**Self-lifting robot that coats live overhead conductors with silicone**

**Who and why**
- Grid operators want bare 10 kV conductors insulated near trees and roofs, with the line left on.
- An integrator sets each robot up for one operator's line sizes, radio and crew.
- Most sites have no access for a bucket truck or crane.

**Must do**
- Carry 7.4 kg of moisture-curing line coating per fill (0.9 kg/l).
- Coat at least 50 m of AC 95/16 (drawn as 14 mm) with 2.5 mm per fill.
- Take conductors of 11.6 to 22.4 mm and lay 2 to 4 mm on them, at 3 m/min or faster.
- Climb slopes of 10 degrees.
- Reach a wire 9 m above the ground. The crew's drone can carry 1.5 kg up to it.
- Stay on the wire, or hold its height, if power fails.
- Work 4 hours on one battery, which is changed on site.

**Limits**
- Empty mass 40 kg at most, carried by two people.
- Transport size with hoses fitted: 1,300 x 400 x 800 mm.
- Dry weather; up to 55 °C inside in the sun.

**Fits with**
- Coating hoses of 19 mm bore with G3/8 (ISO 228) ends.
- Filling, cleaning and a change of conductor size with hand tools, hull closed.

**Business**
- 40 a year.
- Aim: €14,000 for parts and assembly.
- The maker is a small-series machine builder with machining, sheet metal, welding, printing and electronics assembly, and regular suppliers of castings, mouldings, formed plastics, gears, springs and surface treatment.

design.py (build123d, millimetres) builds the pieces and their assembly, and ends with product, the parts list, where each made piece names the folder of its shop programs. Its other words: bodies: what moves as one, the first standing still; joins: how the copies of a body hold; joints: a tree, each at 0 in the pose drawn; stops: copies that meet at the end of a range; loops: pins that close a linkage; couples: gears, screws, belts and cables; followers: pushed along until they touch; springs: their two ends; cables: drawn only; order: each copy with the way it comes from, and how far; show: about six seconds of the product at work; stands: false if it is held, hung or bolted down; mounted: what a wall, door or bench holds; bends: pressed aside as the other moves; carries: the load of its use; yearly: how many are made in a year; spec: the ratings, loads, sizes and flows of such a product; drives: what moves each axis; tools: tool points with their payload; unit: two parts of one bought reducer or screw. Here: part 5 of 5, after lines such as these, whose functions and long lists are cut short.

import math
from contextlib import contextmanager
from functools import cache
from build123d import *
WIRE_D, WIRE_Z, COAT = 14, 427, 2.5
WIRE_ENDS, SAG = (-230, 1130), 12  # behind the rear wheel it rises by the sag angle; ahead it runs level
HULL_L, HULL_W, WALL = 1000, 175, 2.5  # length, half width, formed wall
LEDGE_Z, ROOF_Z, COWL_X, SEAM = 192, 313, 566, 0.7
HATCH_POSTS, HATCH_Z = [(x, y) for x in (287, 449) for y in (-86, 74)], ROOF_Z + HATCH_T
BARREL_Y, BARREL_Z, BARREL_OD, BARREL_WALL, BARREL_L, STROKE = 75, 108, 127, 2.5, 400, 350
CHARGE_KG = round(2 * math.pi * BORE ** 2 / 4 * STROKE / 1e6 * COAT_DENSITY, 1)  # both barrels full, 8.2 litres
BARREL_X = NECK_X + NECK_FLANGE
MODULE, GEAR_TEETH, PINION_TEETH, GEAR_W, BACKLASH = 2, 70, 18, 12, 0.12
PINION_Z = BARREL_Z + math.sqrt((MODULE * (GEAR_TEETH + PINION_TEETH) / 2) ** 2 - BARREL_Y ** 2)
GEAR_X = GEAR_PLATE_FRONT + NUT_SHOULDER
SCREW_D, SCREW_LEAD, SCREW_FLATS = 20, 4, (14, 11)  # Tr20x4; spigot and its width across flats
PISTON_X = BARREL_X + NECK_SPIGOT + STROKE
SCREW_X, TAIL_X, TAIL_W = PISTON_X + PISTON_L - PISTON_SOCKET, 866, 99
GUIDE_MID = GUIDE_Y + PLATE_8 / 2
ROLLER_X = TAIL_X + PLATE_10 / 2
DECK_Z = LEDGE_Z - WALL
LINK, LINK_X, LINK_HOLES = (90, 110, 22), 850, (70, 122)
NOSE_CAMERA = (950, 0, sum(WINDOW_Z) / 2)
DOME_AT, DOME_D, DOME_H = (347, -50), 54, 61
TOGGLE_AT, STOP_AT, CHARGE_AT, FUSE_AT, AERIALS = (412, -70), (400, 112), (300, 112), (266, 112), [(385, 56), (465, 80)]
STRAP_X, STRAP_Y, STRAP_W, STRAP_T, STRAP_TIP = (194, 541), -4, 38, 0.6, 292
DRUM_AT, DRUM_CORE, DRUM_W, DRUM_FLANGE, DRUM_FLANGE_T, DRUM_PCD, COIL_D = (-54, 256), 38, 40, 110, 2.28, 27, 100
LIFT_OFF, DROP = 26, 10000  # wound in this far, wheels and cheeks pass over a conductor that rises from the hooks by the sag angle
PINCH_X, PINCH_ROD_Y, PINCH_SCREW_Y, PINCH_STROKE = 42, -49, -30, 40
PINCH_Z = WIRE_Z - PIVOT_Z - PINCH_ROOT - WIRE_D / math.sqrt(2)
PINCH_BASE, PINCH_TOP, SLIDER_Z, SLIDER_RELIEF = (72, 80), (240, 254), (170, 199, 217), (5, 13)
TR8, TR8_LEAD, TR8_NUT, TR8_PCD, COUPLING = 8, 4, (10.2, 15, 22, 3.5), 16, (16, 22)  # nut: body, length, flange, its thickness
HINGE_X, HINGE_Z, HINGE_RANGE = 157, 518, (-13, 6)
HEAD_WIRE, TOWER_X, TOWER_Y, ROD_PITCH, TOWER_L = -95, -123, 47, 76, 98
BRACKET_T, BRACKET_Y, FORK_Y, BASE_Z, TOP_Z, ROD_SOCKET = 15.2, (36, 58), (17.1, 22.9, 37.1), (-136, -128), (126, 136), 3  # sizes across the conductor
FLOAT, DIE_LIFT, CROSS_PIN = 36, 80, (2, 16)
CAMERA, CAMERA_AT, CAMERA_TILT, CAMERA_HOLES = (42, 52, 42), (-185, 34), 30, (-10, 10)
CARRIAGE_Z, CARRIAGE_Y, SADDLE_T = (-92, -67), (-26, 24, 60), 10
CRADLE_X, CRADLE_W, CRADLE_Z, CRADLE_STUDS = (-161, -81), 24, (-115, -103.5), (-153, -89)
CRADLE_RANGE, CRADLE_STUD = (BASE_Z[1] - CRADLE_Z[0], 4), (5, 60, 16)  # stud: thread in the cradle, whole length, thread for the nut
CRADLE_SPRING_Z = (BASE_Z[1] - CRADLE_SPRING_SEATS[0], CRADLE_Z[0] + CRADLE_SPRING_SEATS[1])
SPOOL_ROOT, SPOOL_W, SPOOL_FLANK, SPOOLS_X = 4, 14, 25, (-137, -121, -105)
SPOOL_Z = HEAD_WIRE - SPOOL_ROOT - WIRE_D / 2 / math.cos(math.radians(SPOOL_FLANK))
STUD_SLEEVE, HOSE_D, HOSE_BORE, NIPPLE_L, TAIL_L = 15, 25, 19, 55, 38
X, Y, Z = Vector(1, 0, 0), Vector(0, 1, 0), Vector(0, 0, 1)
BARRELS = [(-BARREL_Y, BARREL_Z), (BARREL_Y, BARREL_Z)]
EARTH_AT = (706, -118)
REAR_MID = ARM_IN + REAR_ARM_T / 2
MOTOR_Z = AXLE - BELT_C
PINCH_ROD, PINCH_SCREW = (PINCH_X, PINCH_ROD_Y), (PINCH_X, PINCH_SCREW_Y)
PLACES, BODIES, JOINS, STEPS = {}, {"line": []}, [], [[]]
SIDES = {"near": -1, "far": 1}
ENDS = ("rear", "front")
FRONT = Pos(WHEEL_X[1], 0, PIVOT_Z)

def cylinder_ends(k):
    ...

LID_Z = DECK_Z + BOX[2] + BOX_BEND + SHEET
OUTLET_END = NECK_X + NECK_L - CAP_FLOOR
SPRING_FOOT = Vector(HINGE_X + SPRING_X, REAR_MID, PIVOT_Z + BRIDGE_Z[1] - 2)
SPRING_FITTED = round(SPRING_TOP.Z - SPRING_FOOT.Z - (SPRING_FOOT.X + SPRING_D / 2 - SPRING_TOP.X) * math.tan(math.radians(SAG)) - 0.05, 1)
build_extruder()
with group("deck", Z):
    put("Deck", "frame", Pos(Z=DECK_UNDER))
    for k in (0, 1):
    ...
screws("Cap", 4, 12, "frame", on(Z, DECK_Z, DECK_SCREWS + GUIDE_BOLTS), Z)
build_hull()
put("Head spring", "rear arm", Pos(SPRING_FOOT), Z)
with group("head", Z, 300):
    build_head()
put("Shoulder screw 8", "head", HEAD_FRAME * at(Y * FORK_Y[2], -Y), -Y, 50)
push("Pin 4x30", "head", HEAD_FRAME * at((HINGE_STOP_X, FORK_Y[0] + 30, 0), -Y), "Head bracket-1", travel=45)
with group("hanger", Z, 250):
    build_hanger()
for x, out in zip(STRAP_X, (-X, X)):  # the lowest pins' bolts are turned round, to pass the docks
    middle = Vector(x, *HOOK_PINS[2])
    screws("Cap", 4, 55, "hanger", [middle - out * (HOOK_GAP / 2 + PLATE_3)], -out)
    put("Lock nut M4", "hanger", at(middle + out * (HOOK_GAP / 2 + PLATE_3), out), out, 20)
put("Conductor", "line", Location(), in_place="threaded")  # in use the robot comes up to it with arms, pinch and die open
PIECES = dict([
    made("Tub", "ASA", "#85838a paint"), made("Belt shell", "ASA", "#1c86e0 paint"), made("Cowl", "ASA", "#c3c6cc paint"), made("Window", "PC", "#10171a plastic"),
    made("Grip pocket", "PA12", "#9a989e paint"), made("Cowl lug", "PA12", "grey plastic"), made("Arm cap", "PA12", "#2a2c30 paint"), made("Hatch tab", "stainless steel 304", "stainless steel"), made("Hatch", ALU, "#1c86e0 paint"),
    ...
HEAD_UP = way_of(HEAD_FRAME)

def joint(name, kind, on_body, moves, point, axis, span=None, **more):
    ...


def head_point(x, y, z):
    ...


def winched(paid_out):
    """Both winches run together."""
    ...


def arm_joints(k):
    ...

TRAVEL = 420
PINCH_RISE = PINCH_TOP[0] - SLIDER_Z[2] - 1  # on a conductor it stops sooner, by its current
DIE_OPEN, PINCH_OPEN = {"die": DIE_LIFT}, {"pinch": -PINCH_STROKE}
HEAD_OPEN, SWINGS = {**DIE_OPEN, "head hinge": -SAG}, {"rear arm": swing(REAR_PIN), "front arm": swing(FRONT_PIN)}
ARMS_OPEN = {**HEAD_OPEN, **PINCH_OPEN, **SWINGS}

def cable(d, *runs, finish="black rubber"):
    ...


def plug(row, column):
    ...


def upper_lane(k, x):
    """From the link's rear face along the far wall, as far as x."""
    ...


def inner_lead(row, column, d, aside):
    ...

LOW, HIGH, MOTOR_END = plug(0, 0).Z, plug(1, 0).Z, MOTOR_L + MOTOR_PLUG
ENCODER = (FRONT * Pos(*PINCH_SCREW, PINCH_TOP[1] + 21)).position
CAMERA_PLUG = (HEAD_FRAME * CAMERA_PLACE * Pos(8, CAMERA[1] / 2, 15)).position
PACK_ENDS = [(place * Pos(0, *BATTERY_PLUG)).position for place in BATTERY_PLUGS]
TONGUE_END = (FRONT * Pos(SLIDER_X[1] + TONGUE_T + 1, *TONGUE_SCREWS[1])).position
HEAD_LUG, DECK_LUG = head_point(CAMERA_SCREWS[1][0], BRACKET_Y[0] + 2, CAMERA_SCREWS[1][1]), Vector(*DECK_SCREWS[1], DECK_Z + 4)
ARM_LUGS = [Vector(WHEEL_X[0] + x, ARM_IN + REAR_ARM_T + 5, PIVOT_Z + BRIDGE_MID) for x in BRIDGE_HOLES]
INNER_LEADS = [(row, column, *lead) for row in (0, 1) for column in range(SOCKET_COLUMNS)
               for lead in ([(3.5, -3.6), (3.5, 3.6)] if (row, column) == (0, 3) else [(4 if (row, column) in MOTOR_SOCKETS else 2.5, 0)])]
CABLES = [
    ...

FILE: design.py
    cable(3, ("frame", plug(1, 1), (655, plug(1, 1).Y, HIGH), (640, -64, 216), (578, -64, 216), (580, -42, 240)),
          ("front arm", (582, ENCODER.Y, 275), (582, ENCODER.Y, 508), (ENCODER.X, ENCODER.Y, 508), ENCODER)),
    # The hatch's three leads each have a fold of 160, so it lifts far enough to pull their plugs
    cable(4, ("frame", plug(1, 0), (686, plug(1, 0).Y, HIGH), (686, -124, HIGH), (320, -124, HIGH), (320, TOGGLE_AT[1], HIGH), (*TOGGLE_AT, HIGH), (*TOGGLE_AT, HATCH_Z - 26))),
    cable(3, ("frame", *upper_lane(1, DOME_AT[0] - 22), (DOME_AT[0] - 22, DOME_AT[1] - 80, 278), (DOME_AT[0], DOME_AT[1] - 80, 278), (*DOME_AT, 278), (*DOME_AT, HATCH_Z - 12))),
    cable(2.8, ("frame", *upper_lane(2, AERIALS[0][0] - 20), (AERIALS[0][0] - 20, AERIALS[0][1] - 80, 278), (AERIALS[0][0], AERIALS[0][1] - 80, 278), (*AERIALS[0], 278), (*AERIALS[0], HATCH_Z - 16))),
    cable(2.8, ("frame", *upper_lane(3, AERIALS[1][0]), (*AERIALS[1], 278), (*AERIALS[1], ROOF_Z - 16))),
    cable(3, ("frame", *upper_lane(0, 165), (150, 128, 240), (97, 120, 228), (97, 60, 222), (98, 54, 240)), ("rear arm", (98, 46, 280), (98, 46, 480)),
          ("head", head_point(-45, 64, 0), head_point(-55, 66, 28), head_point(-120, 68, 32), CAMERA_PLUG + Y * 35, CAMERA_PLUG)),
    cable(3, ("frame", (NOSE_CAMERA[0], -CAMERA[1] / 2, NOSE_CAMERA[2]), (NOSE_CAMERA[0], -42, NOSE_CAMERA[2]), (935, -42, LID_Z + 12), (LINK_X + LINK[0] / 2, -42, LID_Z + 12))),
    cable(4, ("frame", (*CHARGE_AT, ROOF_Z - 15), (*CHARGE_AT, 262), (FUSE_AT[0] + 3, FUSE_AT[1], 262), (FUSE_AT[0] + 3, FUSE_AT[1], ROOF_Z - 30)), finish="red rubber"),
    cable(4, ("frame", (FUSE_AT[0] - 3, FUSE_AT[1], ROOF_Z - 30), (FUSE_AT[0] - 3, FUSE_AT[1], 250), (PACK_ENDS[1].X, 100, 250), (PACK_ENDS[1].X, 66, PACK_ENDS[1].Z), PACK_ENDS[1]), finish="red rubber"),
    cable(2, ("pinch", TONGUE_END, TONGUE_END + Vector(3, 0, -24)), ("front arm", (676, 8, 335), (675, 8, 300)), ("frame", (676, -5, 262), (676, -100, 245), (*EARTH_AT, 215), (*EARTH_AT, DECK_Z + 2))),
    # Bonding leads bridge the plastic bushes of the head's hinge and the rear arm's pivot; their lugs lie under screw heads, on bare metal
    cable(2, ("head", HEAD_LUG, HEAD_LUG + Y * 35, head_point(-16, 73, 30), head_point(-12, 66, 8)), ("rear arm", ARM_LUGS[1] + Y * 22 + Z * 10, ARM_LUGS[1] + Y * 22, ARM_LUGS[1])),
    cable(2, ("rear arm", ARM_LUGS[0], ARM_LUGS[0] + Y * 11, (102, 52, 482), (102, 52, 280)), ("frame", (80, 76, 238), DECK_LUG + Z * 24, DECK_LUG)),
    *[inner_lead(*lead) for lead in INNER_LEADS],
]

product = {
    "name": "Self-lifting conductor insulation coating robot",
    "yearly": 40,
    "pieces": PIECES,
    "bodies": BODIES,
    "joins": JOINS,
    "joints": [
        joint("travel", "slide", "line", "hanger", (sum(STRAP_X) / 2, 0, WIRE_Z), X, (0, TRAVEL), lifts_off=True, after=HEAD_OPEN),
        joint("lift", "cord", "hanger", "frame", (STRAP_X[0], STRAP_Y, STRAP_TIP), -Z, (-LIFT_OFF, DROP), after=ARMS_OPEN),
        *arm_joints(0), *arm_joints(1),
        joint("front motor", "hinge", "front arm", "front pulley", (FRONT * Pos(Z=MOTOR_Z)).position, Y),
        joint("pinch", "slide", "front arm", "pinch", (FRONT * Pos(*PINCH_ROD, SLIDER_Z[1])).position, Z, (-PINCH_STROKE, PINCH_RISE)),
        joint("pinch screw", "hinge", "front arm", "pinch screw", (FRONT * Pos(*PINCH_SCREW, PINCH_BASE[1])).position, Z),
        joint("pinch roller", "hinge", "pinch", "pinch roller", (FRONT * Pos(PINCH_X, 0, PINCH_Z)).position, Y),
        joint("head hinge", "hinge", "rear arm", "head", (HINGE_X, REAR_MID, HINGE_Z), Y, HINGE_RANGE, holds_by="load", after=DIE_OPEN),
        joint("head float", "slide", "head", "tower", head_point(TOWER_X, TOWER_Y, 0), HEAD_UP, (-FLOAT, 8)),
        joint("die", "slide", "tower", "carriage", head_point(TOWER_X, TOWER_Y, CARRIAGE_Z[1]), HEAD_UP, (0, DIE_LIFT)),
        joint("die screw", "hinge", "tower", "die screw", head_point(TOWER_X, TOWER_Y, BASE_Z[1]), HEAD_UP),
        joint("cradle", "slide", "tower", "cradle", head_point(SPOOLS_X[1], 0, BASE_Z[1]), HEAD_UP, CRADLE_RANGE),
        *[joint(f"spool {k}", "hinge", "cradle", f"spool {k}", head_point(x, 0, SPOOL_Z), Y) for k, x in enumerate(SPOOLS_X, 1)],
        joint("pistons", "slide", "frame", "ram", (TAIL_X, 0, BARREL_Z), -X, (0, STROKE)),
        joint("pinion", "hinge", "frame", "pinion", (GEAR_X, 0, PINION_Z), X),
        *[joint(f"{side} nut", "hinge", "frame", f"{side} nut", (GEAR_X, s * BARREL_Y, BARREL_Z), X) for side, s in SIDES.items()],
        *[joint(f"{side} roller", "hinge", "ram", f"{side} roller", (ROLLER_X, s * GUIDE_MID, BARREL_Z), Y) for side, s in SIDES.items()],
    ],
    "loops": [{"between": [f"{end} rod", f"{end} arm"], "at": list(cylinder_ends(k)[1]), "axis": [1, 0, 0]} for k, end in enumerate(ENDS)],
    "stops": [
        {"joint": "pinch", "at": -PINCH_STROKE, "between": ["Spring pin-1", "Bush 8x7.5-2"]},
        {"joint": "pinch", "at": PINCH_RISE, "between": ["Pinch top-1", "Bush 8x7.5-1"]},
        *[{"joint": "head hinge", "at": a, "between": ["Pin 4x30-1", "Rear arm-1"]} for a in HINGE_RANGE],
        {"joint": "cradle", "at": CRADLE_RANGE[0], "between": ["Cradle-1", "Head base-1"]},
        {"joint": "cradle", "at": CRADLE_RANGE[1], "between": ["Stud sleeve-1", "Head base-1"]},
        {"joint": "lift", "at": -LIFT_OFF, "between": ["Dock-1", "Beam-1"]},
        {"joint": "pistons", "at": 0, "between": ["Stop collar-1", "Ram nut-1"]},
        {"joint": "pistons", "at": STROKE, "between": ["Piston-1", "Barrel neck-1"]},
    ],
    "couples": [
        {"follows": "rear wheel", "drive": "travel", "between": ["Wheel tread-1", "Conductor-1"], "friction": True},
        {"follows": "front wheel", "drive": "travel", "between": ["Wheel tread-2", "Conductor-1"], "friction": True},
        {"follows": "front motor", "drive": "front wheel", "between": ["Pulley-1", "Pulley-2"], "belt": "Timing belt-1"},
        {"follows": "lift", "drive": "rear winch", "ratio": math.radians(COIL_D / 2), "drum": "Strap coil-1"},
        {"follows": "pinch screw", "drive": "pinch", "ratio": -360 / TR8_LEAD, "between": ["Pinch screw-1", "Lead nut-1"], "unit": True},
        {"follows": "die screw", "drive": "die", "ratio": -360 / TR8_LEAD, "between": ["Die screw-1", "Lead nut-2"], "unit": True},
        {"follows": "near nut", "drive": "pistons", "ratio": 360 / SCREW_LEAD, "between": ["Ram nut-1", "Ram screw-1"], "unit": True},
        {"follows": "pinion", "drive": "near nut", "ratio": -GEAR_TEETH / PINION_TEETH, "between": ["Pinion-1", "Gear-1"]},
        {"follows": "far nut", "drive": "pinion", "ratio": -PINION_TEETH / GEAR_TEETH, "between": ["Gear-2", "Pinion-1"]},
    ],
    "followers": [{"joint": "head float", "between": ["Bearing stack-4", "Conductor-1"], "toward": -1}, {"joint": "cradle", "between": ["Spool-2", "Conductor-1"], "toward": 1}],
    "bends": [["Contact tongue-1", "Conductor-1"]],
    "springs": [{"copy": "Head spring-1", "from": ["rear arm", list(SPRING_FOOT)], "to": ["head", list(SPRING_FOOT + Z * SPRING_FITTED)]},
                *[{"copy": f"Cradle spring-{k}", "from": ["tower", list(head_point(x, 0, CRADLE_SPRING_Z[0]))], "to": ["cradle", list(head_point(x, 0, CRADLE_SPRING_Z[1]))]} for k, x in enumerate(CRADLE_STUDS, 1)]],
    "drives": [
        *[{"joint": f"{end} wheel", "by": [f"Wheel motor-{k}", f"Wheel motor shaft-{k}"], "rated": 3, "peak": 6, "speed": 540, "brake": True} for k, end in enumerate(ENDS, 1)],
        *[{"joint": f"{end} winch", "by": [f"Winch motor-{k}", f"Winch motor shaft-{k}"], "rated": 20, "peak": 30, "speed": 48, "brake": True} for k, end in enumerate(ENDS, 1)],
        *[{"joint": f"{end} cylinder", "by": [f"Cylinder tube-{k}", f"Cylinder rod-{k}"], "rated": 300, "peak": 400, "speed": 7, "brake": True} for k, end in enumerate(ENDS, 1)],
        {"joint": "pinch", "by": ["Worm motor-1", "Worm motor shaft-1"], "rated": 130, "peak": 250, "speed": 5.3, "brake": True},
        {"joint": "die", "by": ["Worm motor-2", "Worm motor shaft-2"], "rated": 130, "peak": 250, "speed": 5.3, "brake": True},
        {"joint": "pistons", "by": ["Extruder motor-1", "Extruder motor shaft-1"], "rated": 8000, "peak": 12000, "speed": 1},
    ],
    "tools": [{"on": "Piston-1", "at": [PISTON_X - STROKE / 2, 0, BARREL_Z], "payload_kg": CHARGE_KG}],
    # Rails: BAT, 25.2 V from the pack, 20 A, by a 2.5 mm2 lead through F1 (15 A); LOGIC, 25.2 V through the main switch and F2 (2 A), for the link, the proximity switches and the 5 V converter;
    # DRIVE, 25.2 V, 12 A at peak, through relay K1, with a surge clamp of its own; COIL, 0.5 A, from LOGIC through the stop button, for the relay and the brakes;
    # 5 V, 0.5 A, for the controller, the tilt sensor and the encoders; 12 V, 0.5 A, from the link for the cameras.
    # The charge lead, 0.75 mm2, runs from the roof socket through its own 5 A fuse to the pack's charge socket.
    # Each wheel motor (4.8 A peak) and the extruder motor (5.2 A peak) has its own driver and 5 A fuse: one cable with two 0.75 mm2 cores, speed, direction and Hall tracks.
    # Each wheel's and each winch's spring brake (0.25 A) has an output of its own and is released only while that motor drives; wheels and winches never drive together, so two brakes at most draw current.
    # The stop button cuts their supply, and so sets all four.
    # The extruder's driver is limited to 8 kN and reports its load; a relief valve opens at 4 bar but passes stiff paste slowly, so each barrel's plates bear the whole drive if its hose plugs.
    # The winches (3.3 A peak), cylinders (0.8 A), die and pinch motors (0.3 A) have an H-bridge each on the board (3.6 A, limited to that peak), and their encoders or end switches come back in the same cable, which also holds a winch's brake leads.
    # The stroke sensors, dock sensors and pinch encoder have inputs of their own, and each signal from outside has a resistor and a surge clamp. On the way up the tilt sensor keeps the winches level;
    # each dock sensor stops its winch and zeroes its count, and the arms move only while both see the beam and the pack holds charge for the descent.
    # Skids, beam and docks bond the hull on arrival and leaving, the contact tongue and its wire under way; a lead each bonds rear arm and head, and the board's ground is screwed to the deck. No fan: the hull's wells let the heat out.
    "cables": CABLES,
    "order": STEPS[0],
    "show": [
        {"move": DIE_OPEN, "seconds": 0.5},
        {"move": {"head hinge": -SAG}, "seconds": 0.3},
        {"move": {"travel": 250}, "seconds": 0.7},
        {"move": {"die": 0}, "seconds": 0.6},
        {"move": {"travel": TRAVEL, "pistons": 180}, "seconds": 1.8, "steady": True},
        {"move": {**DIE_OPEN, **PINCH_OPEN}, "seconds": 0.6},
        {"move": winched(-LIFT_OFF), "seconds": 0.3},
        {"move": SWINGS, "seconds": 0.7},
        {"move": winched(260), "seconds": 1},
    ],
    "stands": False,
    "mounted": ["Conductor-1"],
    "carries": [{"on": ["Barrel-1", "Barrel-2"], "newtons": 105}],  # a full charge weighs 73 N; the barrels also bear one of common silicone, 1.3 kg a litre
    "spec": {
        "grams": 30000,
        "size": [None, 2 * HULL_W, None],
        "volts": 25.2, "watts": 85, "run_hours": 4,
        "mates": [["Outlet cap-1", "G3/8"], ["Die half-1", "G3/8"]],
        "loads": [{"in": f"Barrel-{k}", "bar": 3} for k in (1, 2)] + [{"on": "Hatch tab-1", "newtons": 20, "way": [0, 0, 1]}],
        "flows": [{"of": "silicone", "bar": 3, "in": [BARREL_X + 40, y, z], "out": [OUTLET_END - NIPPLE_L - TAIL_L + 2, y, z], "bore": 11} for y, z in BARRELS],
    },
}
